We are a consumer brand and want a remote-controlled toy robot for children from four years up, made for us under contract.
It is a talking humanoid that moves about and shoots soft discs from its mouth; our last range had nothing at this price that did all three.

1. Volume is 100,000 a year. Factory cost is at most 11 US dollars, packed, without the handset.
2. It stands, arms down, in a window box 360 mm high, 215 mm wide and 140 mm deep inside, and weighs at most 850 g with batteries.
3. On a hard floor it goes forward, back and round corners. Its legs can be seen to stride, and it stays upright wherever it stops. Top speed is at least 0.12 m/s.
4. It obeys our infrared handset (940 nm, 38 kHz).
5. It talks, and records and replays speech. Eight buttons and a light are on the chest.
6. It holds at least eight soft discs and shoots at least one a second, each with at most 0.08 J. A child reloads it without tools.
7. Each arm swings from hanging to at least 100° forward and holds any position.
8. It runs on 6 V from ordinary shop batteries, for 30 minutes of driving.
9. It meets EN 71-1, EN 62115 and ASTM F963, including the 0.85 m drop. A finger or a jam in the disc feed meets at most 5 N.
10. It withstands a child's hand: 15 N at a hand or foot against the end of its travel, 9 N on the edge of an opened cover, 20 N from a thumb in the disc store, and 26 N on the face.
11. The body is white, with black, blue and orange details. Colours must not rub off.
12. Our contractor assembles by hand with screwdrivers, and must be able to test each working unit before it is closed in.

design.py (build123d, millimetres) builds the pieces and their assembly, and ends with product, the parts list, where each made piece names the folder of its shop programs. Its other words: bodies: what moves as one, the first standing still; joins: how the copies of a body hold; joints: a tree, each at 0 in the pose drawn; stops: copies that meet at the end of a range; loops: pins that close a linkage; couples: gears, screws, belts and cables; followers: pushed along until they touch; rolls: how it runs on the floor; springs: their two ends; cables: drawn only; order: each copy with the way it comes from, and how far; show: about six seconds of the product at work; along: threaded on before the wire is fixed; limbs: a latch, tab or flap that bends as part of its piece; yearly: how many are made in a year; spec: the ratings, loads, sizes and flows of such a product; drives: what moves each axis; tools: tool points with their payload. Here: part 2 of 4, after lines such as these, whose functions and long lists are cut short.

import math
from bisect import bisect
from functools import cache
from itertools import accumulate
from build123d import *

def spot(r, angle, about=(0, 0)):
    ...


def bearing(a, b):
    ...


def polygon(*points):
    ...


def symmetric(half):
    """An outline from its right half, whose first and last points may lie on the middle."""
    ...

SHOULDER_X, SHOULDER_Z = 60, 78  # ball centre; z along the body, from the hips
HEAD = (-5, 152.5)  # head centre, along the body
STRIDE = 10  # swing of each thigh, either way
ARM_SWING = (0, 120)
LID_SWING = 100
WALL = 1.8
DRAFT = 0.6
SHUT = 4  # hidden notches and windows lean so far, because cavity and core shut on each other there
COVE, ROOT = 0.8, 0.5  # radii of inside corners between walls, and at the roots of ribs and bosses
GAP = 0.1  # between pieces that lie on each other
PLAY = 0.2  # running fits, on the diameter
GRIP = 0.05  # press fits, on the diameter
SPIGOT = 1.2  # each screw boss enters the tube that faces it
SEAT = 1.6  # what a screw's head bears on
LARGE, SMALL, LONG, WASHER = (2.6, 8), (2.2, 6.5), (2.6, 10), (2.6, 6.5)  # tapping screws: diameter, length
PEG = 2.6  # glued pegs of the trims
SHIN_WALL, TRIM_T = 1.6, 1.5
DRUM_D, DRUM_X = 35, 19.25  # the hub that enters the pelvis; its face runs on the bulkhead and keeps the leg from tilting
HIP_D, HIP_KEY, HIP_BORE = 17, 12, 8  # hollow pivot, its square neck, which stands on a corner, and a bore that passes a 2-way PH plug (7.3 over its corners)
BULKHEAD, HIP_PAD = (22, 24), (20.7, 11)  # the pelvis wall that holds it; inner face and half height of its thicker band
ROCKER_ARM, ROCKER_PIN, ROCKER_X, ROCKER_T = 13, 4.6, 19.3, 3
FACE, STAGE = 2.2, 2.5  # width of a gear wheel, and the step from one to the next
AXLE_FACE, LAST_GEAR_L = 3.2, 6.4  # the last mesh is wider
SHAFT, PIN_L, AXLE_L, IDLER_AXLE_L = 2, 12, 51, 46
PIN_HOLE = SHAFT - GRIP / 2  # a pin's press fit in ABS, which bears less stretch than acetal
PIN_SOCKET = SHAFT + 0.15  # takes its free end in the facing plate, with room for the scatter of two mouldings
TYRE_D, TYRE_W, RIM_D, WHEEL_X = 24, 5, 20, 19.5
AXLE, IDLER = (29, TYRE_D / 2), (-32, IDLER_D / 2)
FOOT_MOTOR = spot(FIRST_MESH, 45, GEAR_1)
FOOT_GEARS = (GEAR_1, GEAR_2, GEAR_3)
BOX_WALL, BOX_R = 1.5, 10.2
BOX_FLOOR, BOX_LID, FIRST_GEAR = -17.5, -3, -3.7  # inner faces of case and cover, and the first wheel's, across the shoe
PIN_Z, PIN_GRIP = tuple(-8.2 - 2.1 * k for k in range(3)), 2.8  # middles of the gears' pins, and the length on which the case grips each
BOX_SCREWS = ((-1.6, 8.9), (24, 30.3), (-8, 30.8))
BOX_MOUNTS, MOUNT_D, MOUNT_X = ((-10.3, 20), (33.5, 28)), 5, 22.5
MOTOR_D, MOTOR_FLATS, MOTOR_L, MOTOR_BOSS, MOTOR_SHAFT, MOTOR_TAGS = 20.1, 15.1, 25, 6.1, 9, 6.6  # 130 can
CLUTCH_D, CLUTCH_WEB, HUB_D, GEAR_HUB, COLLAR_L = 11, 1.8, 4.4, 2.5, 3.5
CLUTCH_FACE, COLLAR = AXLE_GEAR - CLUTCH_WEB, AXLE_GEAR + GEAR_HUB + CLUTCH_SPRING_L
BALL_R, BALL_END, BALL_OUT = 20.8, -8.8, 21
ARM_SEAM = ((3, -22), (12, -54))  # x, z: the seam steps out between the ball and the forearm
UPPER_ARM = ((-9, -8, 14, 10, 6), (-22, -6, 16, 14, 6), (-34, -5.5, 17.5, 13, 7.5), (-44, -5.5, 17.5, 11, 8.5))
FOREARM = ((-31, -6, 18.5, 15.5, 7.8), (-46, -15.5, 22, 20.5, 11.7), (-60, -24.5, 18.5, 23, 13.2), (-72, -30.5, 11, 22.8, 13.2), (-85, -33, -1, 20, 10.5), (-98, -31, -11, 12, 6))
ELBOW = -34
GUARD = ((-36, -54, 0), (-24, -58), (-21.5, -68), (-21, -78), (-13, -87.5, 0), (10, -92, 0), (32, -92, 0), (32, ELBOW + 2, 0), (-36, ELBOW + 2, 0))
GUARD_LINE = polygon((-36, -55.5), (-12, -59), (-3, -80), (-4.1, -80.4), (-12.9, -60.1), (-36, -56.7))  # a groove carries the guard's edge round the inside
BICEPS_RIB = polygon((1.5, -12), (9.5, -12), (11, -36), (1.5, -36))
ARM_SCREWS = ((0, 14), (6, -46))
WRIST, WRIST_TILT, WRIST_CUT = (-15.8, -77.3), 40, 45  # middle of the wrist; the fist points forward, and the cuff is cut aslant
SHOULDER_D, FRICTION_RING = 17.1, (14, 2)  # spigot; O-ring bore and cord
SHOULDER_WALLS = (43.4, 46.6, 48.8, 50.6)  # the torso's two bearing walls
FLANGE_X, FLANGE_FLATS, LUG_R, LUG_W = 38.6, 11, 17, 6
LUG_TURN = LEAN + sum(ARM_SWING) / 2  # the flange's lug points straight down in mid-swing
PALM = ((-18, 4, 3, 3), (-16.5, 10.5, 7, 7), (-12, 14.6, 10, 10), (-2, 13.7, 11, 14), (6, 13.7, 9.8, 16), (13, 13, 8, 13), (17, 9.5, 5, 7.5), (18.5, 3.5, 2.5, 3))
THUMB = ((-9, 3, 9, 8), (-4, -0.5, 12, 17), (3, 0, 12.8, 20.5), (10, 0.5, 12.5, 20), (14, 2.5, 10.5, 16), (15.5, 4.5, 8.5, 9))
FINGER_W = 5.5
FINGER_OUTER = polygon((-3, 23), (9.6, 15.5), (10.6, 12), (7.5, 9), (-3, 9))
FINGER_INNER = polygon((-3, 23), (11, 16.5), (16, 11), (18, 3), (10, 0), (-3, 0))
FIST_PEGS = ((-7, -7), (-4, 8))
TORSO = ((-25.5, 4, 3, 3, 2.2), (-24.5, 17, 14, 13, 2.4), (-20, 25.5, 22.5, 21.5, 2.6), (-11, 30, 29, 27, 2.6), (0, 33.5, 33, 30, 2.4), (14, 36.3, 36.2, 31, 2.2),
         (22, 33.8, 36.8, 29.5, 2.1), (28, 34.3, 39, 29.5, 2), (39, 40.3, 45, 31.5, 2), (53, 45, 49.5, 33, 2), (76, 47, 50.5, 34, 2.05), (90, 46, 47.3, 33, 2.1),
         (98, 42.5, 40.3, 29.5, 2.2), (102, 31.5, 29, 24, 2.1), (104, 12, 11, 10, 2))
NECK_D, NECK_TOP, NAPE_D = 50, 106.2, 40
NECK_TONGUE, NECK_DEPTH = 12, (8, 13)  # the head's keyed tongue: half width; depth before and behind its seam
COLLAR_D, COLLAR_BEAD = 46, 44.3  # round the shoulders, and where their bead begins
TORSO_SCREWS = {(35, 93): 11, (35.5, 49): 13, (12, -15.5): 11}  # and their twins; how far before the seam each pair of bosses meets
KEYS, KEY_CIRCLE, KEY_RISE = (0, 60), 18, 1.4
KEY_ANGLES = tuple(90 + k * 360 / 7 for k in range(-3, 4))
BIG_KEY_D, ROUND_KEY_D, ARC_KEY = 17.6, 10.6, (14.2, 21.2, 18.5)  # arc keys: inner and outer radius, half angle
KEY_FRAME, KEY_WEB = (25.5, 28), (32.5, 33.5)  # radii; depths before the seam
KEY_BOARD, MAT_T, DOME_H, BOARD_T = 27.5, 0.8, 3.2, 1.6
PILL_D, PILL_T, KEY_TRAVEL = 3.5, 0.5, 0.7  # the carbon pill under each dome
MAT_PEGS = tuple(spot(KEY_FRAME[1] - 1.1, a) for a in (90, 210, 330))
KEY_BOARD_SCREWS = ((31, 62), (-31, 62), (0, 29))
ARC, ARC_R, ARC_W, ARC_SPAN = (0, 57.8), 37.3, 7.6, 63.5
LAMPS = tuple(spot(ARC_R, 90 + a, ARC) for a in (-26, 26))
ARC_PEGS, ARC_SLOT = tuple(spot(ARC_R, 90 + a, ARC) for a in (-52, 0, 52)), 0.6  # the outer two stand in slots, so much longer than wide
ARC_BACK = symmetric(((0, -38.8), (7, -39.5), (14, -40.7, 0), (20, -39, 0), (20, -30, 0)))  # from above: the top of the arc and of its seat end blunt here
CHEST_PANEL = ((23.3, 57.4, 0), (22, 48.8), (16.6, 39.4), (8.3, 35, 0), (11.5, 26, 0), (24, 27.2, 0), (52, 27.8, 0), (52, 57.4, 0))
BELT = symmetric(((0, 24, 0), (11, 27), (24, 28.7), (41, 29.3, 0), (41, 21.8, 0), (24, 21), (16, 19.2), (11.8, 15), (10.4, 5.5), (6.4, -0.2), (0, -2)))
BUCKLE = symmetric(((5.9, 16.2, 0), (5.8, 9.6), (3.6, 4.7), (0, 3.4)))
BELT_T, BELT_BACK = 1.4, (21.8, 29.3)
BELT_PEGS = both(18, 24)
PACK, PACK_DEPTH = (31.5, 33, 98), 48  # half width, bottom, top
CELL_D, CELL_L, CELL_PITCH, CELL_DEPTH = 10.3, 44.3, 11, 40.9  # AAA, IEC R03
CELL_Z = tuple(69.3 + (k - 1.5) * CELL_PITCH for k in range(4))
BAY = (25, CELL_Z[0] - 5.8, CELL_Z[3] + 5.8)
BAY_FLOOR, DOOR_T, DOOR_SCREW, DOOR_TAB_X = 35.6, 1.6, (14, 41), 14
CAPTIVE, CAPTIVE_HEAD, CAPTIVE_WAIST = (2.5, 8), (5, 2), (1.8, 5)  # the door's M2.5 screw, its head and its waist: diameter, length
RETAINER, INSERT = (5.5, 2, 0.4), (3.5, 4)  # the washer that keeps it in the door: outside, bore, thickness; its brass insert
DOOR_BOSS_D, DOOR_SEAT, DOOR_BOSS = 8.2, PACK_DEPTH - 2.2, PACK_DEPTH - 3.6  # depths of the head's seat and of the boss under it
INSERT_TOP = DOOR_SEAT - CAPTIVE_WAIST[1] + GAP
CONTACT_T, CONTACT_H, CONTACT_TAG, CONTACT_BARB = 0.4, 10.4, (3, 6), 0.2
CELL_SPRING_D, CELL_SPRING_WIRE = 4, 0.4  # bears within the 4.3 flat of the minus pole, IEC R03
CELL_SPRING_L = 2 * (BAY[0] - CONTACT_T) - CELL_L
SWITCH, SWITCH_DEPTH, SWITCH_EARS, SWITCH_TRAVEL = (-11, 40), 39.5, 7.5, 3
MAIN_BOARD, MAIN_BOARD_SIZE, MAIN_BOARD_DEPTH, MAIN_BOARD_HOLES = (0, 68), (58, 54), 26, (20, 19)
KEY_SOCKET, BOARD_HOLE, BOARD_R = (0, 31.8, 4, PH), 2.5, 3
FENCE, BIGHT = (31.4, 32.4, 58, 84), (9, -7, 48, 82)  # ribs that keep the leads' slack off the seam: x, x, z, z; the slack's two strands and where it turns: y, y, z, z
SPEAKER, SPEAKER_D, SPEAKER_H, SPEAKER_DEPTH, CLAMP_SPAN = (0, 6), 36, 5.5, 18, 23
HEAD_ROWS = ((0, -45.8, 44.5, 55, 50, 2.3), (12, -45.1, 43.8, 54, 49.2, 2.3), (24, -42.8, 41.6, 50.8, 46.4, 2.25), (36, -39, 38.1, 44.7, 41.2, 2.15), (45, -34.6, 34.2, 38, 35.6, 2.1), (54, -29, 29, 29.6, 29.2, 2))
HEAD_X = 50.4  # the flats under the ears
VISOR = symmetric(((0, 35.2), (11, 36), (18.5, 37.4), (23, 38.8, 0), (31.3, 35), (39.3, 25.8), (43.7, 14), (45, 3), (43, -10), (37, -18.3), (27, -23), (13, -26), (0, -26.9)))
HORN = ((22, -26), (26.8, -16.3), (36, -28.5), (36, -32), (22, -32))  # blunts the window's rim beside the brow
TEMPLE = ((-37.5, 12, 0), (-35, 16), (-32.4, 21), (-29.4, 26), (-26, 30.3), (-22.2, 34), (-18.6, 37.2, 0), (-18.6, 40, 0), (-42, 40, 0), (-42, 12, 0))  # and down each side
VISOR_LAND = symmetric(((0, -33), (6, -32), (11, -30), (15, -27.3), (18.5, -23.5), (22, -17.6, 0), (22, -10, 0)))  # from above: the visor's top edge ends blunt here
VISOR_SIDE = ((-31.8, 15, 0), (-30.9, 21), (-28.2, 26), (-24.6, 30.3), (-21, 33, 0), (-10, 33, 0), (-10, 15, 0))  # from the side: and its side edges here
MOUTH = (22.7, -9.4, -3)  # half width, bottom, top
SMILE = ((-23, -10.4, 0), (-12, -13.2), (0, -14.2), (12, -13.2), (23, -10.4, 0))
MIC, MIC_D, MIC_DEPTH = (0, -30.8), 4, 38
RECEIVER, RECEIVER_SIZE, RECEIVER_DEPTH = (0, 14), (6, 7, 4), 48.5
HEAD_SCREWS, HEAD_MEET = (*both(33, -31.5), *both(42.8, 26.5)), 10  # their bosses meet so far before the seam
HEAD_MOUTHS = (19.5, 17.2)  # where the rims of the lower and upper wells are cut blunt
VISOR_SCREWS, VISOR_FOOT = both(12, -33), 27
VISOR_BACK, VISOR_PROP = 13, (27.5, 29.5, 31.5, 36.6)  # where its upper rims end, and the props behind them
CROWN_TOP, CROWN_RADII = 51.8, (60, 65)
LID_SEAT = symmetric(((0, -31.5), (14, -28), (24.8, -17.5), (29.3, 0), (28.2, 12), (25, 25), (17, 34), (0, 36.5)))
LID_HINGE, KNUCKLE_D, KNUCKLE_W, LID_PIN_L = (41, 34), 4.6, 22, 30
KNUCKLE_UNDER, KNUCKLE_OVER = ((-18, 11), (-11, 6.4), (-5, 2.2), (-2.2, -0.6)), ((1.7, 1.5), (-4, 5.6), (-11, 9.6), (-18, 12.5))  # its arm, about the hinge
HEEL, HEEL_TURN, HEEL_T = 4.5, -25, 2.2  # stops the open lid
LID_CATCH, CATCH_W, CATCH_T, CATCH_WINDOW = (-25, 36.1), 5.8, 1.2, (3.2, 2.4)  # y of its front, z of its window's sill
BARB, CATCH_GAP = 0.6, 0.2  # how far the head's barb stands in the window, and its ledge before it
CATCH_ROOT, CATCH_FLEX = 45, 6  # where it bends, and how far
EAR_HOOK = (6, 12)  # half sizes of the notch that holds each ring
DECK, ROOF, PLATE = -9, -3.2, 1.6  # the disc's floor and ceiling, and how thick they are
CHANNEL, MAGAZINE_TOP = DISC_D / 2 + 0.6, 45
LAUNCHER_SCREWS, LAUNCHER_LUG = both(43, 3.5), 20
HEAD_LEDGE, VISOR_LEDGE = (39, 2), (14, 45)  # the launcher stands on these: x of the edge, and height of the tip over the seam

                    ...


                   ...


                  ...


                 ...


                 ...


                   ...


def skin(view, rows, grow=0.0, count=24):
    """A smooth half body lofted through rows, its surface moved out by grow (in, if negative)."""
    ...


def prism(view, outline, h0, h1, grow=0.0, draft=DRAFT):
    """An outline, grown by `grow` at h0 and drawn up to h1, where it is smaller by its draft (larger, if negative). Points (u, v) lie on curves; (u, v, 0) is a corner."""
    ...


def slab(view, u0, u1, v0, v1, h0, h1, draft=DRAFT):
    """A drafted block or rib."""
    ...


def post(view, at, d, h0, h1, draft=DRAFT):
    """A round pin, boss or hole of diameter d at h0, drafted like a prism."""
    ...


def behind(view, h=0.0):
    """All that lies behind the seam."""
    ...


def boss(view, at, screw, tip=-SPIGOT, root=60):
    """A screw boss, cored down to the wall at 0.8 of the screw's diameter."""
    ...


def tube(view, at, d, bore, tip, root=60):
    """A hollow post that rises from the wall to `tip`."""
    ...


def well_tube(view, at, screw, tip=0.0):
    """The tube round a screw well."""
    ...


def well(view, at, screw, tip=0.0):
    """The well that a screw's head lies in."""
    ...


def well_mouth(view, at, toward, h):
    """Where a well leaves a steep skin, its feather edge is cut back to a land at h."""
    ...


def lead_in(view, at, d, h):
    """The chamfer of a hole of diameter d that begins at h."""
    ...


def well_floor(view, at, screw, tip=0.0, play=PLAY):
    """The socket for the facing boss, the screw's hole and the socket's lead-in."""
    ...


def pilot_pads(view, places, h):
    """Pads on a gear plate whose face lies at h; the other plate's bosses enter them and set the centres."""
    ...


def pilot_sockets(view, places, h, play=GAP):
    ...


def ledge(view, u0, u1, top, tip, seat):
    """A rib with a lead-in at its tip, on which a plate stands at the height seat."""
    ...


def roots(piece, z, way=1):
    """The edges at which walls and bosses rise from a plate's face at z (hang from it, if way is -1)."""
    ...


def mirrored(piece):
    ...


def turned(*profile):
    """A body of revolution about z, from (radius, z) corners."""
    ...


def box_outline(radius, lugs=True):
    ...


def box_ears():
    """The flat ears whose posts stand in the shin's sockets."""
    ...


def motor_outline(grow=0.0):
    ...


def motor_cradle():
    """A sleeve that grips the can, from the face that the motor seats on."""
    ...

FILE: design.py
def pin_vents():
    """They core the case's bosses under the gears' pins."""
    return [post(DOWN, at, SHAFT - 0.7, PIN_L / 2 - middle, BOX_WALL - BOX_FLOOR, -4) for at, middle in zip(FOOT_GEARS, PIN_Z)]


def make_gearbox_case():  # z runs across the shoe
    seats = [FIRST_GEAR - k * STAGE - length - GAP for k, length in enumerate((2 * STAGE, 2 * STAGE, LAST_GEAR_L))]
    with BuildPart() as case:
        extrude(Pos(0, 0, BOX_FLOOR - BOX_WALL) * box_outline(BOX_R + GAP), BOX_LID - BOX_FLOOR + BOX_WALL, (0, 0, 1), taper=DRAFT)
        extrude(Pos(0, 0, BOX_FLOOR) * box_ears(), BOX_WALL, (0, 0, -1))
        room = extrude(Pos(0, 0, BOX_LID) * box_outline(BOX_R - 1.2, False), BOX_LID - BOX_FLOOR, (0, 0, -1), taper=DRAFT, mode=Mode.PRIVATE)
        floor = room.faces().sort_by(Axis.Z)[0]
        add(room - [post(DOWN, at, 2 * SMALL[0], -BOX_LID, -BOX_FLOOR, -DRAFT) for at in BOX_SCREWS], mode=Mode.SUBTRACT)
        add([post(UP, at, 2 * SMALL[0], BOX_LID, BOX_LID + SPIGOT, 0) for at in BOX_SCREWS])  # pilots for the cover
        add([post(DOWN, at, 4.4, -z, 0.5 - BOX_FLOOR, -DRAFT) for at, z in zip(FOOT_GEARS, seats)])
        add([post(UP, at, MOUNT_D, -MOUNT_X, BOX_FLOOR - 1, -DRAFT) for at in BOX_MOUNTS])
        fillet([edge for edge in roots(case.part, BOX_FLOOR) if floor.distance_to(edge @ 0.5) < 0.01], COVE)
        fillet(roots(case.part, BOX_FLOOR - BOX_WALL, -1), COVE)
        add([post(UP, at, MOUNT_D - 2.4, -MOUNT_X, BOX_FLOOR - BOX_WALL) for at in BOX_MOUNTS], mode=Mode.SUBTRACT)
        add([post(DOWN, at, round(0.8 * SMALL[0], 1), -BOX_LID - SPIGOT, -BOX_FLOOR) for at in BOX_SCREWS], mode=Mode.SUBTRACT)
        for at, z, middle in zip(FOOT_GEARS, seats, PIN_Z):  # each pin is pressed down to a step
            step = middle - PIN_L / 2
            add([post(UP, at, PIN_HOLE, step, step + PIN_GRIP, 0), post(UP, at, PIN_HOLE, step + PIN_GRIP, z, -1), lead_in(DOWN, at, SHAFT - 0.2, -z)], mode=Mode.SUBTRACT)
        add(pin_vents(), mode=Mode.SUBTRACT)
        add([post(UP, AXLE, SHAFT + PLAY, -MOUNT_X, BOX_LID, 0), lead_in(DOWN, AXLE, SHAFT, -BOX_FLOOR)], mode=Mode.SUBTRACT)
    return case.part


def axle_way():
    """The cover houses the clutch's spring and collar, and bears the axle close to the far wheel."""
    step, r = COLLAR + COLLAR_L + PLAY, HUB_D / 2 + 0.4
    return Pos(*AXLE) * turned((0, BOX_LID), (r + 0.1, BOX_LID), (r, step), (1.7, step), (1.25, step + 0.5), ((SHAFT + PLAY) / 2, WHEEL_X - 0.5), (0, WHEEL_X - 0.5))


def make_gearbox_cover():
    top = BOX_LID + BOX_WALL
    seats = [FIRST_GEAR - k * STAGE + GAP for k in range(3)]
    with BuildPart() as cover:
        with BuildSketch(Plane.XY.offset(BOX_LID)):
            add([box_outline(BOX_R), box_ears()])
            with Locations(FOOT_MOTOR):
                add(motor_outline(1.9 + COVE))
        extrude(amount=BOX_WALL)
        add([post(UP, at, 4.2, z, BOX_LID + 0.5, -1) for at, z in zip(FOOT_GEARS, seats)])
        add([post(DOWN, AXLE, 5.2, 0.5 - WHEEL_X, -top, -DRAFT), post(DOWN, AXLE, HUB_D + 3.6, -COLLAR - COLLAR_L - 1.8, -top, -DRAFT)])
        add([tube(DOWN, at, MOUNT_D, MOUNT_D - 2.4, -MOUNT_X, -top) for at in BOX_MOUNTS])
        fillet(roots(cover.part, top), ROOT)
        add(Pos(*FOOT_MOTOR, top) * motor_cradle())
        add(pilot_pads(UP, BOX_SCREWS, BOX_LID))
        for at, root, r in zip(BOX_MOUNTS, (FOOT_MOTOR, AXLE), (MOTOR_D / 2 + 0.9, HUB_D / 2 + 1.2)):  # webs that carry the robot's weight into the posts
            add(Location(at, bearing(at, root)) * slab(UP, 1.9, math.dist(at, root) - r, -0.65, 0.65, top, top + 6.5))
        add(pilot_sockets(UP, BOX_SCREWS, BOX_LID), mode=Mode.SUBTRACT)
        for at, z, middle in zip(FOOT_GEARS, seats, PIN_Z):
            add([post(UP, at, PIN_SOCKET, z, middle + PIN_L / 2 + 0.05, 0), lead_in(UP, at, PIN_SOCKET, z)], mode=Mode.SUBTRACT)
        add([axle_way(), post(UP, FOOT_MOTOR, MOTOR_BOSS + GAP, BOX_LID, top, 0)], mode=Mode.SUBTRACT)
    return cover.part


# ======== Arm and fist
def arm_seam(z):
    (x0, z0), (x1, z1) = ARM_SEAM
    t = min(max((z - z0 - 6) / (z1 - z0 - 12), 0), 1)
    return x0 + (x1 - x0) * t * t * (3 - 2 * t)


def ARM_OUT(u, v, h): return Vector(arm_seam(v) + h, u, v)
def ARM_IN(u, v, h): return Vector(arm_seam(v) - h, u, v)


def arm_skin(view, rows, grow=0.0):
    rows = tuple((z, y0, y1, out if view is OUT else inside, (y0 + y1) / 2, 2.4, 2.4) for z, y0, y1, out, inside in rows)
    return skin(ARM_OUT if view is OUT else ARM_IN, rows, grow, 20 if len(rows) > 4 else 10)


def behind_arm(view):
    """All that lies behind the stepped seam."""
    (x0, z0), (x1, z1) = ARM_SEAM
    far = -80 if view is OUT else 90
    return prism(REAR, polygon((x0, 80), (x0, z0), (x1, z1), (x1, -150), (far, -150), (far, 80)), -90, 90, draft=0)


def wrist():
    """The fist's own axes: its y runs across the fingers and its z up the forearm."""
    return Location((ARM_SEAM[1][0], *WRIST), (-WRIST_TILT, 0, 0))


def past_cuff():
    rise = 40 * math.tan(math.radians(WRIST_CUT))
    return wrist() * prism(REAR, polygon((-40, rise), (40, -rise), (-40, -rise)), -40, 40, draft=0)


def ball(grow=0.0):
    """The shoulder ball: a dome outside the seam, a barrel toward the torso."""
    seam, r = ARM_SEAM[0][0], BALL_R + grow
    with BuildPart() as body:
        with BuildSketch():
            with BuildLine():
                ThreePointArc((BALL_END - grow, r - 1.3), (-3, r - 0.4), (seam, r))
                Spline((seam, r), (seam + 0.68 * (BALL_OUT - seam + grow), 0.71 * r), (BALL_OUT + grow, 0), tangents=((1, -0.05), (0, -1)))
                Polyline((BALL_OUT + grow, 0), (BALL_END - grow, 0), (BALL_END - grow, r - 1.3))
            make_face()
        revolve(axis=Axis.X)
        if grow:
            fillet(body.edges().filter_by(GeomType.CIRCLE).sort_by(Axis.X)[0], COVE)
    return body.part


def arm_room(view, wall):
    with BuildPart() as room:
        add(arm_skin(view, FOREARM, -wall))
        add(slab(view, -60, 60, -120, ELBOW - wall, -25, 50), mode=Mode.INTERSECT)
        fillet(room.edges(Select.NEW).sort_by(SortBy.LENGTH)[-1], COVE)
        add(arm_skin(view, UPPER_ARM, -wall))
        add(ball(-wall))
    return room.part


def arm_half(view, posts):
    with BuildPart() as room:
        add(arm_room(view, SHIN_WALL))
        add(posts, mode=Mode.SUBTRACT)
        if view is IN:  # the root of the elbow screw's tube
            fillet(room.edges(Select.NEW).sort_by(SortBy.LENGTH)[-1], ROOT)
    with BuildPart() as half:
        add(arm_skin(view, FOREARM))
        if view is OUT:
            add(arm_skin(view, FOREARM, 1) & prism(OUT, GUARD, 0, 45))
        else:
            add(prism(IN, GUARD_LINE, -14, 10, draft=-DRAFT) - arm_skin(view, FOREARM, -0.4), mode=Mode.SUBTRACT)
        add(slab(view, -60, 60, -120, ELBOW, -25, 50), mode=Mode.INTERSECT)
        add(arm_skin(view, UPPER_ARM))
        if view is OUT:
            add(arm_skin(view, UPPER_ARM, 0.8) & prism(OUT, BICEPS_RIB, 12, 30))
        add(ball())
        add(room.part, mode=Mode.SUBTRACT)
        add(behind_arm(view), mode=Mode.SUBTRACT)
        add(past_cuff(), mode=Mode.SUBTRACT)
    return half.part


@cache
def make_left_arm_outer():
    (ball_seam, _), (wrist_seam, _) = ARM_SEAM
    with BuildPart() as arm:
        add(arm_half(OUT, [boss(OUT, ARM_SCREWS[0], LARGE, ball_seam - SPIGOT), boss(OUT, ARM_SCREWS[1], LARGE, wrist_seam + SEAT)]))
        add(boss(OUT, ARM_SCREWS[0], LARGE, ball_seam - SPIGOT, ball_seam + 1))
    return arm.part


def arm_wells():
    return [well(IN, ARM_SCREWS[0], LARGE, -ARM_SEAM[0][0]), well(IN, ARM_SCREWS[1], LARGE, -ARM_SEAM[1][0] - SPIGOT)]


def spigot_room(grow=0.0):
    return post(IN, (0, 0), FRICTION_RING[0] - 3 + 2 * grow, 0, SHOULDER_X - SHOULDER_WALLS[0] + grow) - post(IN, (0, 0), 2 * LARGE[0] - 2 * grow, 9 + grow, 30, -DRAFT)


@cache
def make_left_arm_inner():
    (ball_seam, _), (wrist_seam, _) = ARM_SEAM
    groove, key, end = (SHOULDER_X - x for x in (SHOULDER_WALLS[1] - 0.6, SHOULDER_WALLS[0] - PLAY, FLANGE_X + SEAT))
    with BuildPart() as arm:
        add(arm_half(IN, [well_tube(IN, at, LARGE, -seam) for at, seam in zip(ARM_SCREWS, (ball_seam, wrist_seam))]))
        add(well_tube(IN, ARM_SCREWS[1], LARGE, -wrist_seam) & behind(IN, -ARM_SEAM[0][0]))
        add(arm_wells(), mode=Mode.SUBTRACT)
        add([*well_floor(IN, ARM_SCREWS[0], LARGE, -ball_seam), well_floor(IN, ARM_SCREWS[1], LARGE, -wrist_seam)[1]], mode=Mode.SUBTRACT)
        add(post(IN, (0, 0), SHOULDER_D + 0.1, -BALL_END - 0.5, groove))  # spigot
        add(post(IN, (0, 0), FRICTION_RING[0] + 0.04, groove, key, 0.8))  # the friction ring's seat
        with BuildSketch(Plane.YZ.offset(-key)):  # flats that key the flange
            Circle((FRICTION_RING[0] - GAP) / 2)
            Rectangle(FLANGE_FLATS, 20, rotation=LUG_TURN, mode=Mode.INTERSECT)
        extrude(amount=key - end, taper=1)
        add(spigot_room(), mode=Mode.SUBTRACT)
        add(post(OUT, (0, 0), round(0.8 * LARGE[0], 1), -end, -end + LARGE[1]), mode=Mode.SUBTRACT)
    return arm.part


def make_right_arm_outer():
    return mirrored(make_left_arm_outer())


def make_right_arm_inner():
    return mirrored(make_left_arm_inner())


def make_shoulder_flange():  # keeps the arm in the torso; its lug meets the stops
    thick = SHOULDER_WALLS[0] - PLAY - FLANGE_X
    with BuildPart() as flange:
        Cylinder(SHOULDER_D / 2, thick, align=(Align.CENTER, Align.CENTER, Align.MIN))
        with BuildSketch(Plane.XY.offset(thick)):
            Circle(12.5)
            Rectangle(LUG_W, LUG_R, align=(Align.CENTER, Align.MAX))
        extrude(amount=-WALL)
        with BuildSketch(Plane.XY.offset(thick)):
            Circle(FRICTION_RING[0] / 2)
            Rectangle(FLANGE_FLATS + GAP, 20, mode=Mode.INTERSECT)
        extrude(amount=SEAT - thick, mode=Mode.SUBTRACT)
        Hole((LARGE[0] + 0.3) / 2)
    return flange.part


def HAND_OUT(u, v, h): return Vector(h, -u, -v)
def HAND_IN(u, v, h): return Vector(-h, -u, -v)


def palm(hand, grow=0.0):
    return skin(hand, tuple((t, -w, w, out if hand is HAND_OUT else inside, 0, 2.5, 2.5) for t, w, out, inside in PALM), grow, 18)


def thumb(grow=0.0):
    return skin(HAND_IN, tuple((t, u0, u1, high, (u0 + u1) / 2, 3, 3) for t, u0, u1, high in THUMB), grow, 14)


def fingers(hand, grow=0.0):
    """Four curled fingers with a groove between each two; with grow, the plain room inside them."""
    profile, parts = FINGER_OUTER if hand is HAND_OUT else FINGER_INNER, []
    if grow:
        block = prism(lambda h, v, u: hand(u, v, h), profile, -12, 12, grow - 0.9, 0)
        return block & slab(hand, 0.2 - 2 * FINGER_W - grow, 2 * FINGER_W + grow - 0.2, -5, 30, -1, 25, 1)
    for k in range(4):
        for way in (1, -1):
            def across(h, v, u):
                return hand((k - 1.5) * FINGER_W + way * u, v, h)
            parts += [prism(across, profile, 0, FINGER_W / 2 - 0.8, draft=0), prism(across, profile, FINGER_W / 2 - 0.8, FINGER_W / 2, draft=48)]
    return (Part() + parts) & slab(hand, GAP - 2 * FINGER_W, 2 * FINGER_W - GAP, -5, 30, -4, 25, 1)


def fist_room(hand, wall):
    return palm(hand, -wall) + fingers(hand, -wall) + ([thumb(-wall)] if hand is HAND_IN else [])


@cache
def make_left_fist_outer():
    eye = (wrist().inverse() * Pos(0, *ARM_SCREWS[1])).position
    with BuildPart() as fist:
        add(palm(HAND_OUT))
        add(fingers(HAND_OUT))
        with BuildSketch(Plane.YZ):  # the tang that the elbow screw clamps
            SlotCenterPoint((eye.Y / 2, (eye.Z + 14) / 2), (eye.Y, eye.Z), 12.5)
            with Locations((eye.Y, eye.Z)):
                Circle((LARGE[0] + 0.3) / 2, mode=Mode.SUBTRACT)
        extrude(amount=SEAT)
        add(fist_room(HAND_OUT, SHIN_WALL) - [tube(HAND_OUT, at, PEG + 2.4, PEG + GAP, -1) for at in FIST_PEGS], mode=Mode.SUBTRACT)
        add(behind(OUT), mode=Mode.SUBTRACT)
    return fist.part


@cache
def make_left_fist_inner():
    with BuildPart() as fist:
        add(palm(HAND_IN))
        add(fingers(HAND_IN))
        add(thumb())
        add(behind(IN), mode=Mode.SUBTRACT)
        add(fist_room(HAND_IN, SHIN_WALL) - [post(HAND_IN, at, PEG, -0.5, 30, -DRAFT) for at in FIST_PEGS], mode=Mode.SUBTRACT)
        add([post(HAND_IN, at, PEG - 0.05, -3, 0.5, -DRAFT) for at in FIST_PEGS])
    return fist.part


def make_right_fist_outer():
    return mirrored(make_left_fist_outer())


def make_right_fist_inner():
    return mirrored(make_left_fist_inner())


# ======== Torso
def torso_skin(view, grow=0.0):
    return skin(view, tuple((z, -w, w, front if view is FRONT else back, 0, n, n) for z, w, front, back, n in TORSO), grow, 36)


def beaded_collars():
    """Both shoulder collars along z, each with a round bead at its end."""
    r, end = COLLAR_D / 2, SHOULDER_WALLS[3] + 0.3
    with BuildPart() as body:
        with BuildSketch(Plane.XZ):
            with BuildLine():
                Line((r - 1, -COLLAR_BEAD), (r - 1, COLLAR_BEAD))
                Polyline((r - 1.8, end), (0, end), (0, -end), (r - 1.8, -end))
                for way in (1, -1):
                    ThreePointArc((r - 1, way * COLLAR_BEAD), (r, way * (COLLAR_BEAD + 2.8)), (r - 1.8, way * end))
            make_face()
        revolve(axis=Axis.Z)
    return body.part


def collars(view, grow=0.0):
    """The neck and the two shoulder collars, their flat ends drafted."""
    r, end = COLLAR_D / 2 + grow, SHOULDER_WALLS[3] + grow
    shoulders = beaded_collars() if not grow else post(UP, (0, 0), 2 * r - 2, -60, 60, 0)
    bounds = slab(view, -end, end, 0, NECK_TOP + grow, -1, 40)
    return [(Location((0, 0, SHOULDER_Z), (0, 90, 0)) * Rot(0, 0, -90 if view is REAR else 90) * shoulders) & bounds, post(UP, (0, 0), NECK_D + 2 * grow, 95, 110, 0) & bounds]


def pack(grow=0.0):
    """The hump on the back that holds the cells."""
    with BuildPart() as hump:
        with BuildSketch(Plane.XZ.offset(-10)):
            with Locations((0, (PACK[1] + PACK[2]) / 2)):
                RectangleRounded(2 * (PACK[0] + grow) + 1, PACK[2] - PACK[1] + 2 * grow + 1, 7 + grow)
        extrude(amount=10 - PACK_DEPTH - grow, taper=1)
        fillet(hump.faces().sort_by(Axis.Y)[-1].edges(), 3 + grow)
    return hump.part


def torso_room(view, wall):
    with BuildPart() as room:
        add(torso_skin(view, -wall))
        if view is REAR:
            add(pack(-wall))
            fillet(room.edges(Select.NEW), COVE + wall)
        for collar in collars(view, -wall):
            add(collar)
    return room.part


def torso_openings(view):
    """Notches in the seam: for the neck, the shoulders and the hips."""
    depth = NECK_DEPTH[0] - HEAD[0] if view is FRONT else NECK_DEPTH[1] + HEAD[0]
    cuts = [slab(view, -NECK_TONGUE - PLAY, NECK_TONGUE + PLAY, NECK_TOP - 3, NECK_TOP + 0.3, depth + GAP, -2, SHUT)]
    for side in (OUT, IN):
        bounds = slab(view, *sorted(side(0, 0, x).X for x in (BULKHEAD[1], 60)), -30, 30, -2, 30)
        cuts += [post(side, (0, SHOULDER_Z), SHOULDER_D + 0.3, SHOULDER_WALLS[0] - 2, 53, 0), post(side, (0, 0), DRUM_D + 1.4, 20, 50, 0) & bounds]
    return cuts


def torso_screws():
    return [((way * x, z), meet) for (x, z), meet in TORSO_SCREWS.items() for way in (1, -1)]


def speaker_seat():
    return tube(REAR, SPEAKER, SPEAKER_D + 2.6, SPEAKER_D - 2, SPEAKER_DEPTH - 1) - post(REAR, SPEAKER, SPEAKER_D + 0.3, 0, SPEAKER_DEPTH, 0)


def torso_half(view, posts):
    """What both halves share: shell and collars, the bearing walls of shoulders and hips, and the arms' stops."""
    swing = (ARM_SWING[1] - ARM_SWING[0]) / 2 - 90
    stop = spot(LUG_W / 2, swing + 90, spot(14.5, swing))
    ribs, corner = [], (HIP_KEY - GRIP) / math.sqrt(2)
    for way in (1, -1):
        ribs += [slab(view, *sorted(way * x for x in (BULKHEAD[0], BULKHEAD[1] - 0.05)), -26, 21, 0, 45, -DRAFT),
                 slab(view, *sorted(way * x for x in (HIP_PAD[0] + 0.05, BULKHEAD[0] + 0.5)), -HIP_PAD[1], HIP_PAD[1], 0, 45, -DRAFT),
                 slab(view, *sorted(way * x for x in (FLANGE_X + 1, SHOULDER_WALLS[0] + 0.5)), SHOULDER_Z + stop[1], SHOULDER_Z + stop[1] + 3, stop[0], 40, -DRAFT)]
    with BuildPart() as room:
        add(torso_room(view, WALL) - behind(view))
        add([slab(view, *sorted(way * x for x in (SHOULDER_WALLS[0], SHOULDER_WALLS[1] - 0.2)), 54, 102, 0, 40, -DRAFT) for way in (1, -1)], mode=Mode.SUBTRACT)
        fillet(room.edges(Select.NEW).filter_by(GeomType.LINE, reverse=True), ROOT)
        if view is REAR:
            add([speaker_seat(), *(well_tube(REAR, at, LARGE, -meet) for at, meet in torso_screws()[:4])], mode=Mode.SUBTRACT)  # with the screw tubes of the chest
            fillet(room.edges(Select.NEW).filter_by(GeomType.BSPLINE), ROOT)
    with BuildPart() as half:
        add(torso_skin(view))
        if view is FRONT:
            for panel in (CHEST_PANEL, tuple((-p[0], *p[1:]) for p in CHEST_PANEL)):
                add(prism(FRONT, panel, -1, 60, draft=-DRAFT) - torso_skin(FRONT, -0.6), mode=Mode.SUBTRACT)
            add(torso_skin(FRONT, BELT_T + 0.3) & prism(FRONT, BUCKLE, 25, 45, -GAP))
        else:
            add(pack())
            fillet(half.edges(Select.NEW), COVE)
        for collar in collars(view):
            add(collar)
        add(behind(view), mode=Mode.SUBTRACT)
        add(room.part - ribs - posts, mode=Mode.SUBTRACT)
        add(torso_openings(view), mode=Mode.SUBTRACT)
        add([prism(side, polygon(*(spot(corner, 90 * k) for k in range(4))), HIP_PAD[0] - 0.5, BULKHEAD[1] + 1, draft=0) for side in (OUT, IN)], mode=Mode.SUBTRACT)  # vees that clamp the pivots' necks
        add([post(view, at, PEG + GAP, 15, 45) for at in BELT_PEGS], mode=Mode.SUBTRACT)
    return half.part


def key_faces(grow=0.0, least=0.4):
    """The eight keys, about the middle one: three round ones above it and four arcs."""
    inner, outer, half = ARC_KEY
    with BuildSketch() as arc:
        Circle(outer + grow)
        Circle(inner - grow, mode=Mode.SUBTRACT)
        shift = -grow / math.sin(math.radians(half))
        Polygon((shift, 0), spot(40, -half, (shift, 0)), spot(40, half, (shift, 0)), align=None, mode=Mode.INTERSECT)
        fillet(arc.vertices(), max(1.3 + grow, least))
    with BuildSketch() as keys:
        Circle(BIG_KEY_D / 2 + grow)
        with Locations(*(spot(KEY_CIRCLE, a) for a in KEY_ANGLES[2:5])):
            Circle(ROUND_KEY_D / 2 + grow)
        for a in KEY_ANGLES[:2] + KEY_ANGLES[5:]:
            add(arc.sketch, rotation=a)
    return keys.sketch


def key_posts(grow, h0, h1, least=0.4):
    return [Solid.extrude_taper(Plane.XZ.offset(h0) * Pos(*KEYS) * face, (0, h0 - h1, 0), DRAFT) for face in key_faces(grow, least).faces()]

def key_places():
    return [KEYS, *(spot(KEY_CIRCLE, a, KEYS) for a in KEY_ANGLES)]


def arc_band(grow, h0, h1, draft):
    with BuildPart() as band:
        with BuildSketch(Plane.XZ.offset(h0)):
            with BuildLine():
                line = CenterArc(ARC, ARC_R, 90 - ARC_SPAN, 2 * ARC_SPAN)
            SlotArc(line, ARC_W + 2 * grow)
        extrude(amount=h1 - h0, taper=draft)
    return band.part


def behind_arc(gap=0.0):
    return Pos(0, -gap, 0) * prism(UP, ARC_BACK, 92, 101, draft=0)


def arc_peg_holes():
    """A round hole in the middle sets the arc; the outer pegs have slots."""
    with BuildPart() as holes:
        with BuildSketch(Plane.XZ.offset(30)):
            with Locations(ARC_PEGS[1]):
                Circle(PEG / 2 + GAP)
            with Locations(*ARC_PEGS[::2]):
                SlotCenterToCenter(ARC_SLOT, PEG + 2 * GAP)
        extrude(amount=25, taper=DRAFT)
    return holes.part


@cache
def make_torso_front():
    posts = [boss(FRONT, at, LARGE, meet - SPIGOT) for at, meet in torso_screws()]
    posts += [boss(FRONT, at, SMALL, KEY_BOARD) for at in KEY_BOARD_SCREWS]
    posts += [post(FRONT, spot(sum(KEY_FRAME) / 2, a, KEYS), 2.4, KEY_WEB[1], 60, -DRAFT) for a in (52, 128, 235, 305)]  # hold the key web down
    rocker = ROCKER_ARM + ROCKER_T / 2 + GAP
    posts += [post(FRONT, (0, 0), 7.5, rocker, 50, -DRAFT), slab(FRONT, -0.5, 0.5, -10, 10, rocker + 0.6, 50, -DRAFT)]
    stroke = ROCKER_ARM * math.sin(math.radians(STRIDE)) + ROCKER_PIN / 2 + 0.08
    with BuildPart() as front:
        add(torso_half(FRONT, posts))
        add(post(FRONT, (0, 0), 2 * LARGE[0], rocker - ROCKER_T - PLAY, rocker, 0))  # the rocker's journal
        add(post(FRONT, (0, 0), round(0.8 * LARGE[0], 1), rocker - ROCKER_T - PLAY, 31), mode=Mode.SUBTRACT)
        for way in (1, -1):  # the thighs' pins swing in these slots, whose edges are the hips' stops
            add(slab(FRONT, *sorted(way * x for x in (HIP_PAD[0] - 1, BULKHEAD[1] + 1)), -stroke - 0.1, stroke + 0.1, 3, ROCKER_ARM + ROCKER_PIN / 2 + 0.9), mode=Mode.SUBTRACT)
        add(key_posts(0.3, KEY_WEB[1] + 1, 55), mode=Mode.SUBTRACT)
        add(arc_band(0.2, 55, 20, DRAFT) - torso_skin(FRONT, -0.8) - behind_arc(), mode=Mode.SUBTRACT)
        add([*(post(FRONT, at, 5.4, 30, 55) for at in LAMPS), arc_peg_holes()], mode=Mode.SUBTRACT)
    return front.part


def bay_room():
    """The cells' bay with its ribs, the door's seat, and the pockets of its boss, retainer and insert."""
    half, low, high = BAY
    ribs = [slab(REAR, -17, 17, z + CELL_PITCH / 2 - 0.6, z + CELL_PITCH / 2 + 0.6, BAY_FLOOR - 1, BAY_FLOOR + 2.6) for z in CELL_Z[:3]]
    for way, rows in ((1, (0, 1, 3, 4)), (-1, (0, 2, 4))):  # the contacts are pressed in between these; a plus pip reaches past them, a reversed cell's flat end doesn't
        for z in (CELL_Z[0] + (k - 0.5) * CELL_PITCH for k in rows):
            ribs.append(slab(REAR, *sorted((way * (half - CONTACT_T - 0.6), way * (half + 1))), z - 0.65, z + 0.65, BAY_FLOOR - 1, PACK_DEPTH - DOOR_T - 1))
    with BuildPart() as bay:
        add(slab(REAR, -half, half, low, high, BAY_FLOOR, PACK_DEPTH + 2, -DRAFT))
        fillet(bay.faces().sort_by(Axis.Y)[0].edges().filter_by(Axis.X), COVE)  # the ends stay square, for the contacts
        add(ribs, mode=Mode.SUBTRACT)
        extrude(Plane.XZ.offset(DOOR_T - PACK_DEPTH) * door_outline(0.15), -DOOR_T - 2)
        for d, floor, draft in ((DOOR_BOSS_D + 0.6, DOOR_BOSS, -3), (RETAINER[0] + 0.6, DOOR_BOSS - RETAINER[2] - GAP, 0), (INSERT[0] + 0.4, INSERT_TOP, -1), (INSERT[0], INSERT_TOP - INSERT[1] - 1, 0)):
            add(post(REAR, DOOR_SCREW, d, floor, PACK_DEPTH - 1, draft))
    return bay.part


def door_outline(grow=0.0):
    with BuildSketch() as outline:
        with Locations((0, (BAY[1] + BAY[2]) / 2)):
            RectangleRounded(2 * (BAY[0] + 1 + grow), BAY[2] - BAY[1] + 2 + 2 * grow, 1 + grow)
        with Locations((DOOR_SCREW[0], DOOR_SCREW[1] + 3)):
            SlotCenterToCenter(6, DOOR_BOSS_D + 1.4 + 2 * grow, rotation=90)
    return outline.sketch


def door_pockets():
    return [slab(REAR, x - 3.4, x + 3.4, BAY[2] - 1, BAY[2] + 3.6, PACK_DEPTH - DOOR_T + GAP, BAY_FLOOR - 3, SHUT) for x in (DOOR_TAB_X, -DOOR_TAB_X)]


def clamp_screws():
    return [(SPEAKER[0], SPEAKER[1] + way * CLAMP_SPAN) for way in (1, -1)]


def main_board_screws():
    return [(MAIN_BOARD[0] + i * MAIN_BOARD_HOLES[0], MAIN_BOARD[1] + j * MAIN_BOARD_HOLES[1]) for i in (1, -1) for j in (1, -1)]


def switch_screws():
    return [(SWITCH[0] + way * SWITCH_EARS, SWITCH[1]) for way in (1, -1)]


def torso_wells():
    return [well(REAR, at, LARGE, -meet) for at, meet in torso_screws()]


@cache
def make_torso_rear():
    half, low, high = BAY
    posts = [well_tube(REAR, at, LARGE, -meet) for at, meet in torso_screws()[4:]]
    posts += [slab(REAR, -half - 2.2, half + 2.2, low - 2.2, high + 2.2, BAY_FLOOR - SEAT, 50, -DRAFT),
              post(REAR, DOOR_SCREW, DOOR_BOSS_D + 4.6, DOOR_BOSS - SEAT, 50, -DRAFT), post(REAR, DOOR_SCREW, 2 * INSERT[0], INSERT_TOP - INSERT[1] - 2.4, 50, -DRAFT),
              slab(REAR, DOOR_SCREW[0] - 2.8, DOOR_SCREW[0] + 2.8, DOOR_SCREW[1], low, INSERT_TOP - INSERT[1] - 2.2, 50, -DRAFT)]
    posts += [slab(REAR, *sorted(way * x for x in FENCE[:2]), *FENCE[2:], 0.5, 40, -DRAFT) for way in (1, -1)]
    posts += [boss(REAR, at, SMALL, MAIN_BOARD_DEPTH, BAY_FLOOR - SEAT) for at in main_board_screws()]
    posts += [boss(REAR, at, SMALL, SWITCH_DEPTH) for at in switch_screws()]
    posts += [boss(REAR, at, SMALL, SPEAKER_DEPTH - SPEAKER_H - 0.3) for at in clamp_screws()]
    vents = [SPEAKER, *(spot(r, 360 * k / count, SPEAKER) for r, count in ((4.4, 6), (8.6, 12), (12.8, 16)) for k in range(count))]
    with BuildPart() as rear:
        add(torso_half(REAR, posts))
        add([well_tube(REAR, at, LARGE, -meet) & behind(REAR, 1) for at, meet in torso_screws()])
        add(torso_wells(), mode=Mode.SUBTRACT)
        add([cut for at, meet in torso_screws() for cut in well_floor(REAR, at, LARGE, -meet)], mode=Mode.SUBTRACT)
        add(bay_room(), mode=Mode.SUBTRACT)
        add(door_pockets(), mode=Mode.SUBTRACT)
        add([slab(REAR, half - 1.1, half, z - 1.8, z + 1.8, BAY_FLOOR - 3, BAY_FLOOR + 1, 0) for z in (CELL_Z[0], CELL_Z[3])], mode=Mode.SUBTRACT)  # for the contacts' tags
        add(slab(REAR, SWITCH[0] - 3.6, SWITCH[0] + 3.6, SWITCH[1] - 2, SWITCH[1] + 2, SWITCH_DEPTH, 50), mode=Mode.SUBTRACT)
        add([post(REAR, at, 2.6, SPEAKER_DEPTH + 2, 36) for at in vents], mode=Mode.SUBTRACT)
    return rear.part


@cache
def make_belt_front():
    with BuildPart() as belt:
        add(torso_skin(FRONT, BELT_T) & prism(FRONT, BELT, 0, 45))
        add(torso_skin(FRONT, BELT_T + 0.9) & prism(FRONT, BUCKLE, 25, 45, 3.3))
        add(prism(FRONT, BUCKLE, 25, 45, 0, -DRAFT), mode=Mode.SUBTRACT)
        add(torso_skin(FRONT, GAP) - [post(FRONT, at, PEG - 0.35, 27.5, 45, -DRAFT) for at in BELT_PEGS], mode=Mode.SUBTRACT)
    return belt.part


@cache
def make_belt_rear():
    with BuildPart() as belt:
        add(torso_skin(REAR, BELT_T) & slab(REAR, -41, 41, *BELT_BACK, 0, 45))
        add(torso_skin(REAR, GAP) - [post(REAR, at, PEG - 0.25, 21.5, 45, -DRAFT) for at in BELT_PEGS], mode=Mode.SUBTRACT)
    return belt.part


@cache
def make_chest_arc():
    with BuildPart() as arc:
        add(torso_skin(FRONT, 2.4) & arc_band(0.1, 20, 55, DRAFT))
        fillet(max(arc.faces().filter_by(GeomType.BSPLINE), key=lambda face: face.area).edges(), 1.5)
        for room in (torso_skin(FRONT, GAP - 0.8), behind_arc(GAP)):
            add(room - [post(FRONT, at, PEG - 0.15, 36, 55, -DRAFT) for at in ARC_PEGS], mode=Mode.SUBTRACT)
        add(behind(FRONT, 30.4), mode=Mode.SUBTRACT)  # blunt ends
    return arc.part


def key_hollows():
    """Each key is a cup with a rib across it, which presses its dome; the inside corners are rounded."""
    ribs = [Location((x, 0, z), (0, -bearing(KEYS, (x, z)), 0)) * slab(FRONT, -5 - 4 * (k == 0), 5 + 4 * (k == 0), -0.55, 0.55, 20, 55, -DRAFT) for k, (x, z) in enumerate(key_places())]
    hollows = []
    for cup in key_posts(-1.2, KEY_WEB[0] - 1, 55, COVE):
        rib = min(ribs, key=lambda r: (r.center() - cup.center()).length)
        for half in ((torso_skin(FRONT, KEY_RISE - 1.5) & cup) - rib).solids():
            hollows.append(half.fillet(ROOT, half.edges() - half.faces().sort_by(Axis.Y)[-1].edges()))
    return hollows


def key_arms():
    """The thin arms that the keys hang on, about the middle key."""
    arm, step = KEY_FRAME[0] - 1.7, 180 / 7
    with BuildSketch() as one:
        with BuildLine():
            run = CenterArc((0, 0), arm, 0, step)
        SlotArc(run, 1.2)
        for r0, r1, turn in ((ARC_KEY[1] - 0.5, arm, 0), (arm, KEY_FRAME[0] + 0.5, step)):
            with Locations(Rot(0, 0, turn) * Pos((r0 + r1) / 2, 0)):
                Rectangle(r1 - r0, 1.6)
    with BuildSketch() as arms:
        for a in KEY_ANGLES:
            add(one.sketch, rotation=a)
        with Locations((0, 0.5 - BIG_KEY_D / 2)):
            Rectangle(1.1, arm - BIG_KEY_D / 2 + 0.5, align=(Align.CENTER, Align.MAX))
    return arms.sketch


@cache
def make_key_web():
    dome = KEY_BOARD + DOME_H + 0.05
    with BuildPart() as web:
        for key in key_posts(0, KEY_WEB[0], 55):
            with BuildPart():
                add(torso_skin(FRONT, KEY_RISE) & key)
                fillet(faces().filter_by(GeomType.BSPLINE).sort_by(Axis.Y)[0].edges(), 0.8)
        with BuildSketch(Plane.XZ.offset(KEY_WEB[0])):
            with Locations(KEYS):
                add(key_arms())
        extrude(amount=KEY_WEB[1] - KEY_WEB[0])
        add(post(FRONT, KEYS, 2 * KEY_FRAME[1], KEY_BOARD + MAT_T, KEY_WEB[1]) - post(FRONT, KEYS, 2 * KEY_FRAME[0], KEY_BOARD + MAT_T, KEY_WEB[1]))  # frame
        add([post(FRONT, (KEYS[0] + u, KEYS[1] + v), 2, KEY_BOARD + GAP, KEY_BOARD + MAT_T, 0) for u, v in MAT_PEGS])
        add(key_hollows(), mode=Mode.SUBTRACT)
        for x, z in key_places():  # pads that press the domes
            add(Location((x, 0, z), (0, -bearing(KEYS, (x, z)), 0)) * slab(FRONT, -2, 2, -0.6, 0.6, dome, KEY_WEB[0] + 0.5, 0))
    return web.part


def make_contact_mat():  # eight domes, each moulded onto its carbon pill
    pill = KEY_TRAVEL + PILL_T
    with BuildPart() as mat:
        Cylinder(KEY_FRAME[1], MAT_T, align=(Align.CENTER, Align.CENTER, Align.MIN))
        with Locations(*((x - KEYS[0], z - KEYS[1]) for x, z in key_places())):
            add(turned((0, 0), (5, 0), (5, MAT_T), (2.9, DOME_H - 0.6), (2.8, DOME_H), (0, DOME_H)))
            add(turned((0, pill), (PILL_D / 2, pill), (PILL_D / 2 + 0.05, 2), (2.6, 2), (4.3, 0.4), (4.3, 0), (0, 0)), mode=Mode.SUBTRACT)
        add([post(UP, spot(KEY_FRAME[1] - 0.7, bearing((0, 0), at)), 3, 0, MAT_T, 0) for at in MAT_PEGS], mode=Mode.SUBTRACT)
    return mat.part


def key_board_outline():
    """About the middle key."""
    return symmetric(((6, -35), (22, -21), (34, -2), (34, 7), (27, 21), (20.5, 35.5)))


def socket_pin(socket, pin):
    x, y, pins, pitch = socket
    return x + (pin - (pins - 1) / 2) * pitch, y


def make_key_board():
    with BuildPart() as board:
        with BuildSketch():
            Polygon(*key_board_outline(), align=None)
            with Locations(*((x - KEYS[0], z - KEYS[1]) for x, z in KEY_BOARD_SCREWS)):
                Circle(BOARD_HOLE / 2, mode=Mode.SUBTRACT)
        extrude(amount=BOARD_T)
    return board.part


def make_main_board():
    with BuildPart() as board:
        with BuildSketch():
            RectangleRounded(*MAIN_BOARD_SIZE, BOARD_R)
            with GridLocations(2 * MAIN_BOARD_HOLES[0], 2 * MAIN_BOARD_HOLES[1], 2, 2):
                Circle(BOARD_HOLE / 2, mode=Mode.SUBTRACT)
        extrude(amount=BOARD_T)
    return board.part


def make_battery_door():
    inside = PACK_DEPTH - DOOR_T
    with BuildPart() as door:
        extrude(Plane.XZ.offset(-inside) * door_outline(), -DOOR_T)
        for x in (DOOR_TAB_X, -DOOR_TAB_X):  # tabs that hook under the rim
            add(slab(REAR, x - 3, x + 3, BAY[2] - 0.8, BAY[2] + 3, inside - 1.4, inside, 0))
        add(post(REAR, DOOR_SCREW, DOOR_BOSS_D - 0.2, DOOR_BOSS, inside, -3))
        add([post(REAR, DOOR_SCREW, CAPTIVE_HEAD[0] + 0.3, DOOR_SEAT, PACK_DEPTH, -1), post(REAR, DOOR_SCREW, CAPTIVE[0] + PLAY, DOOR_BOSS, PACK_DEPTH, 0)], mode=Mode.SUBTRACT)
    return door.part


def contact_outline(cells):
    """A plate for so many cells, standing on the bay's floor, with a barb on each edge; one for a single cell has a solder tag."""
    half = (cells * CELL_PITCH - 1.2) / 2
    tag = [(-CONTACT_TAG[0] / 2, 0), (-CONTACT_TAG[0] / 2, -CONTACT_TAG[1]), (CONTACT_TAG[0] / 2, -CONTACT_TAG[1]), (CONTACT_TAG[0] / 2, 0)]
    edge = [(half, 0), (half, 1.5), (half + CONTACT_BARB, 3), (half, 3.5), (half, CONTACT_H)]
    return [*edge, *((-x, y) for x, y in edge[::-1]), *(tag if cells == 1 else [])]


def contact(cells):
    with BuildPart() as plate:
        with BuildSketch() as flat:
            Polygon(*contact_outline(cells), align=None)
            fillet(flat.vertices(), 0.4)
        extrude(amount=CONTACT_T)
    return plate.part


def make_bridge_contact():
    return contact(2)


def make_end_contact():
    return contact(1)


def coil(d, wire, length):
    with BuildPart() as spring:
        Cylinder(d / 2, length, align=(Align.CENTER, Align.CENTER, Align.MIN))
        Hole(d / 2 - wire)
    return spring.part


def make_cell_spring():
    return coil(CELL_SPRING_D, CELL_SPRING_WIRE, CELL_SPRING_L)


def make_speaker_clamp():  # a bar whose feet press on the speaker's rim
    with BuildPart() as clamp:
        with BuildSketch():
            SlotCenterToCenter(2 * CLAMP_SPAN, 7, rotation=90)
            with Locations((0, CLAMP_SPAN), (0, -CLAMP_SPAN)):
                Circle((SMALL[0] + 0.3) / 2, mode=Mode.SUBTRACT)
        extrude(amount=SEAT)
        for way in (1, -1):
            add(slab(DOWN, -2.5, 2.5, *sorted(way * (SPEAKER_D / 2 - r) for r in (1.9, 0.4)), 0, SPEAKER_H + 0.3 - 1.2))
    return clamp.part


# ======== Head
def FACE_ROWS(u, v, h): return Vector(v, -h, u)
def NAPE_ROWS(u, v, h): return Vector(v, h, u)


def head_skin(view, grow=0.0):
    rows = tuple((way * x, low, high, front if view is FRONT else back, 0, n, n) for way, part in ((-1, HEAD_ROWS[:0:-1]), (1, HEAD_ROWS)) for x, low, high, front, back, n in part)
    return skin(FACE_ROWS if view is FRONT else NAPE_ROWS, rows, grow, 19)


def crown(grow=0.0):
    """The oval body whose top the lid is."""
    across, along = (r + grow for r in CROWN_RADII)
    with BuildPart() as body:
        with BuildSketch(Plane.YZ):
            Ellipse(along, across)
            Rectangle(200, 100, align=(Align.CENTER, Align.MAX), mode=Mode.INTERSECT)
        revolve(axis=Axis.Y)
    return Pos(0, 0, CROWN_TOP - CROWN_RADII[0]) * body.part


def lid_seat(grow=0.0):
    """The raised rim under the lid, which flows into the brow."""
    return crown(grow - WALL - GAP) & prism(UP, LID_SEAT, 24 - grow, 53, 8.5 + 1.5 * grow, 24)


def head_room(view, wall, seat=lid_seat):
    with BuildPart() as room:
        add(head_skin(view, -wall))
        add(slab(view, wall - HEAD_X, HEAD_X - wall, -60, 60, -5, 70), mode=Mode.INTERSECT)
        fillet([edge for edge in room.edges(Select.NEW) if edge.length > 70], COVE)
        add(seat(-wall) - behind(view, -1))
        add(post(UP, (0, 0), NAPE_D - 2 * wall, -50, -36, 0) & slab(view, -30, 30, NECK_TOP - HEAD[1] + 0.3 + wall, 0, -1, 30))
    return room.part


def head_openings(view):
    """Notches in the seam: for the wires, the ears and the magazine."""
    depth = NECK_DEPTH[view is REAR]
    return [slab(view, WALL - NECK_TONGUE, NECK_TONGUE - WALL, -53, -39, -2, depth - WALL, SHUT), post(UP, (0, 0), 2 * CHANNEL + 3.8, 38, 53, 0),
            *(slab(view, *sorted((way * (HEAD_X - 3), way * (HEAD_X + 2))), -EAR_HOOK[1], EAR_HOOK[1], EAR_HOOK[0], -2, SHUT) for way in (1, -1))]


def head_half(view, posts, ledges=()):
    top = NECK_TOP - HEAD[1] + GAP
    low = top - WALL - 2 * GAP
    tongue = symmetric(polygon((17, low - 2), (17, low), (NECK_TONGUE, low), (NECK_TONGUE, top + 1)))
    with BuildPart() as room:
        add(head_room(view, WALL))
        if ledges:
            add(ledges, mode=Mode.SUBTRACT)
            fillet(room.edges(Select.NEW), ROOT)
    with BuildPart() as half:
        add(head_skin(view))
        add(slab(view, -HEAD_X, HEAD_X, -60, 60, -1, 70), mode=Mode.INTERSECT)
        add(lid_seat())
        add(post(UP, (0, 0), NAPE_D, top, -38, 0) & slab(view, -30, 30, top + 0.05, 0, -1, 30))
        add(prism(view, tongue, -1, NECK_DEPTH[view is REAR]))
        add(behind(view), mode=Mode.SUBTRACT)
        add(room.part - posts, mode=Mode.SUBTRACT)
        add(head_openings(view), mode=Mode.SUBTRACT)
    return half.part


def visor_window(grow=0.0):
    return prism(FRONT, VISOR, 5, 60, grow + 0.3)


def catch_notch():
    return slab(FRONT, -CATCH_W / 2 - 1, CATCH_W / 2 + 1, CATCH_ROOT - 3.4, 53, 2 * CATCH_GAP - LID_CATCH[0], 15, SHUT)


def horns():
    return [prism(UP, polygon(*((way * x, y) for x, y in HORN)), 30, 42, draft=0) for way in (1, -1)]


def temples(outline=TEMPLE):
    return [prism(side, outline, 28, HEAD_X, draft=0) for side in (OUT, IN)]


@cache
def make_head_front():
    posts = [boss(FRONT, at, LARGE, HEAD_MEET - SPIGOT) for at in HEAD_SCREWS] + [boss(FRONT, at, SMALL, VISOR_FOOT) for at in VISOR_SCREWS]
    y, z = LID_CATCH
    sill, half = z + 0.05 - CATCH_GAP, CATCH_WINDOW[0] / 2 - 0.3
    barb = polygon((y - 1, sill), (y - CATCH_GAP, sill), (y + BARB, sill + CATCH_GAP + BARB), (y - CATCH_GAP, sill + 2.4), (y - 1, sill + 2.4))  # leads in at 27 degrees, holds at 45
    posts += [slab(FRONT, -4, 4, sill, sill + 2.4, CATCH_GAP - y, 50, -DRAFT), prism(OUT, barb, -half, half, draft=0)]
    with BuildPart() as front:
        add(head_half(FRONT, [*posts, post(FRONT, MIC, MIC_D + 2.4, MIC_DEPTH - 3, 60, -DRAFT)]))
        add([visor_window(), catch_notch()], mode=Mode.SUBTRACT)
        add(horns(), mode=Mode.SUBTRACT)
        add(temples(), mode=Mode.SUBTRACT)
        add([post(FRONT, MIC, MIC_D + GAP, MIC_DEPTH - 4, MIC_DEPTH, 0), post(FRONT, MIC, 2.6, MIC_DEPTH - 1, 50)], mode=Mode.SUBTRACT)
    return front.part


def hinge_pocket(grow=0.0):
    """The lid's knuckle lies in it, and swings until its heel meets the front wall."""
    y, z = LID_HINGE
    wall, half = spot(HEEL, HEEL_TURN - LID_SWING, LID_HINGE)[0] - HEEL_T / 2, KNUCKLE_W / 2 + PLAY + 0.8 * grow
    ramp = [(y + u - PLAY, z + v - 0.3) for u, v in KNUCKLE_UNDER[:3]]
    profile = polygon((ramp[0][0] - 0.2, 56), *ramp, (wall, z + 0.4), (wall, 20), (56, 20), (56, 56))
    return prism(OUT, profile, -20, 20, grow, 0) & slab(REAR, -half, half, z - HEEL - HEEL_T / 2 - 1.5 * grow, 55, 19, 52, -DRAFT)


def hinge_bore(d):
    return post(OUT, LID_HINGE, d, -LID_PIN_L / 2 - 1, LID_PIN_L, 0)


@cache
def make_head_rear():
    tubes = [well_tube(REAR, at, LARGE, -HEAD_MEET) for at in HEAD_SCREWS]
    props = [slab(REAR, *sorted(way * x for x in VISOR_PROP[:2]), *VISOR_PROP[2:], GAP - VISOR_BACK, 50, -DRAFT) for way in (1, -1)]
    posts = tubes + props + [boss(REAR, at, SMALL, LAUNCHER_LUG) for at in LAUNCHER_SCREWS]
    ledges = [ledge(REAR, *sorted((way * HEAD_LEDGE[0], way * HEAD_X)), ROOF, HEAD_LEDGE[1], LAUNCHER_LUG + 2) for way in (1, -1)]
    with BuildPart() as lugs:
        with BuildSketch(Plane.YZ):
            SlotCenterPoint((LID_HINGE[0] - 2.5, LID_HINGE[1]), LID_HINGE, KNUCKLE_D)
        extrude(amount=LID_PIN_L / 2, both=True)
        add([lid_seat(0.4 - WALL), slab(REAR, -KNUCKLE_W / 2 - PLAY, KNUCKLE_W / 2 + PLAY, 25, 50, 20, 50, 0)], mode=Mode.SUBTRACT)
    with BuildPart() as rear:
        add(head_half(REAR, [*posts, hinge_pocket(2)], ledges))
        add([lugs.part, *(one & behind(REAR, 1) for one in tubes + props)])
        add([well(REAR, at, LARGE, -HEAD_MEET) for at in HEAD_SCREWS], mode=Mode.SUBTRACT)
        add([well_mouth(REAR, at, bearing((0, 0), at), HEAD_MOUTHS[at[1] > 0]) for at in HEAD_SCREWS], mode=Mode.SUBTRACT)
        add([cut for at in HEAD_SCREWS for cut in well_floor(REAR, at, LARGE, -HEAD_MEET)], mode=Mode.SUBTRACT)
        add([hinge_pocket(), hinge_bore(PIN_HOLE), post(OUT, LID_HINGE, SHAFT + 0.6, LID_PIN_L / 2, LID_PIN_L, 0)], mode=Mode.SUBTRACT)
    return rear.part


def visor_lands():  # they blunt its inner edge
    return [prism(UP, VISOR_LAND, 32, 40, draft=0), *temples(VISOR_SIDE)]


@cache
def make_visor():
    (x, z), (w, h, t) = RECEIVER, RECEIVER_SIZE
    posts = [slab(FRONT, u - 3.2, u + 3.2, -30, -20, VISOR_FOOT - SEAT, 60, -SHUT) & slab(FRONT, -20, 20, -29, -24.4, VISOR_FOOT - SEAT, 60, -DRAFT) for u, _ in VISOR_SCREWS]  # legs
    posts += [slab(FRONT, x - w / 2 - 1.3, x + w / 2 + 1.3, z - h / 2 - 1.3, z + h / 2 + 1.3, RECEIVER_DEPTH - 2.5, 60, -DRAFT) - slab(FRONT, x - w / 2 + 0.6, x + w / 2 - 0.6, z - h / 2 + 0.6, z + h / 2 - 0.6, 40, 61)]
    posts += [slab(FRONT, *sorted((way * 21.5, way * 38)), 30.5, 45, 5, 60, -DRAFT) - visor_window(-1.4) for way in (1, -1)]  # rims behind the horns
    posts += [ledge(FRONT, -VISOR_LEDGE[0], VISOR_LEDGE[0], DECK - PLATE, VISOR_LEDGE[1], 51)]  # keeps the deck level with the mouth
    with BuildPart() as visor:
        add(head_skin(FRONT, -0.2) & visor_window(-0.15))
        add(prism(FRONT, SMILE, 45, 60, draft=-DRAFT) - head_skin(FRONT, -0.9), mode=Mode.SUBTRACT)
        add(head_skin(FRONT, -0.2 - WALL) + visor_lands() - posts, mode=Mode.SUBTRACT)
        add(behind(FRONT, VISOR_BACK), mode=Mode.SUBTRACT)
        add(slab(FRONT, -MOUTH[0], MOUTH[0], MOUTH[1], MOUTH[2], 45, 60), mode=Mode.SUBTRACT)
        add(slab(FRONT, x - w / 2 - 0.05, x + w / 2 + 0.05, z - h / 2 - 0.05, z + h / 2 + 0.05, 40, RECEIVER_DEPTH, 0), mode=Mode.SUBTRACT)
        with BuildSketch(Plane.XZ.offset(VISOR_FOOT - SEAT)):  # feet
            for u, v in VISOR_SCREWS:
                with Locations((u, v)):
                    Circle(2.9)
                    Rectangle(5.8, -25 - v, align=(Align.CENTER, Align.MIN))
                    Circle((SMALL[0] + 0.3) / 2, mode=Mode.SUBTRACT)
        extrude(amount=SEAT)
    return visor.part
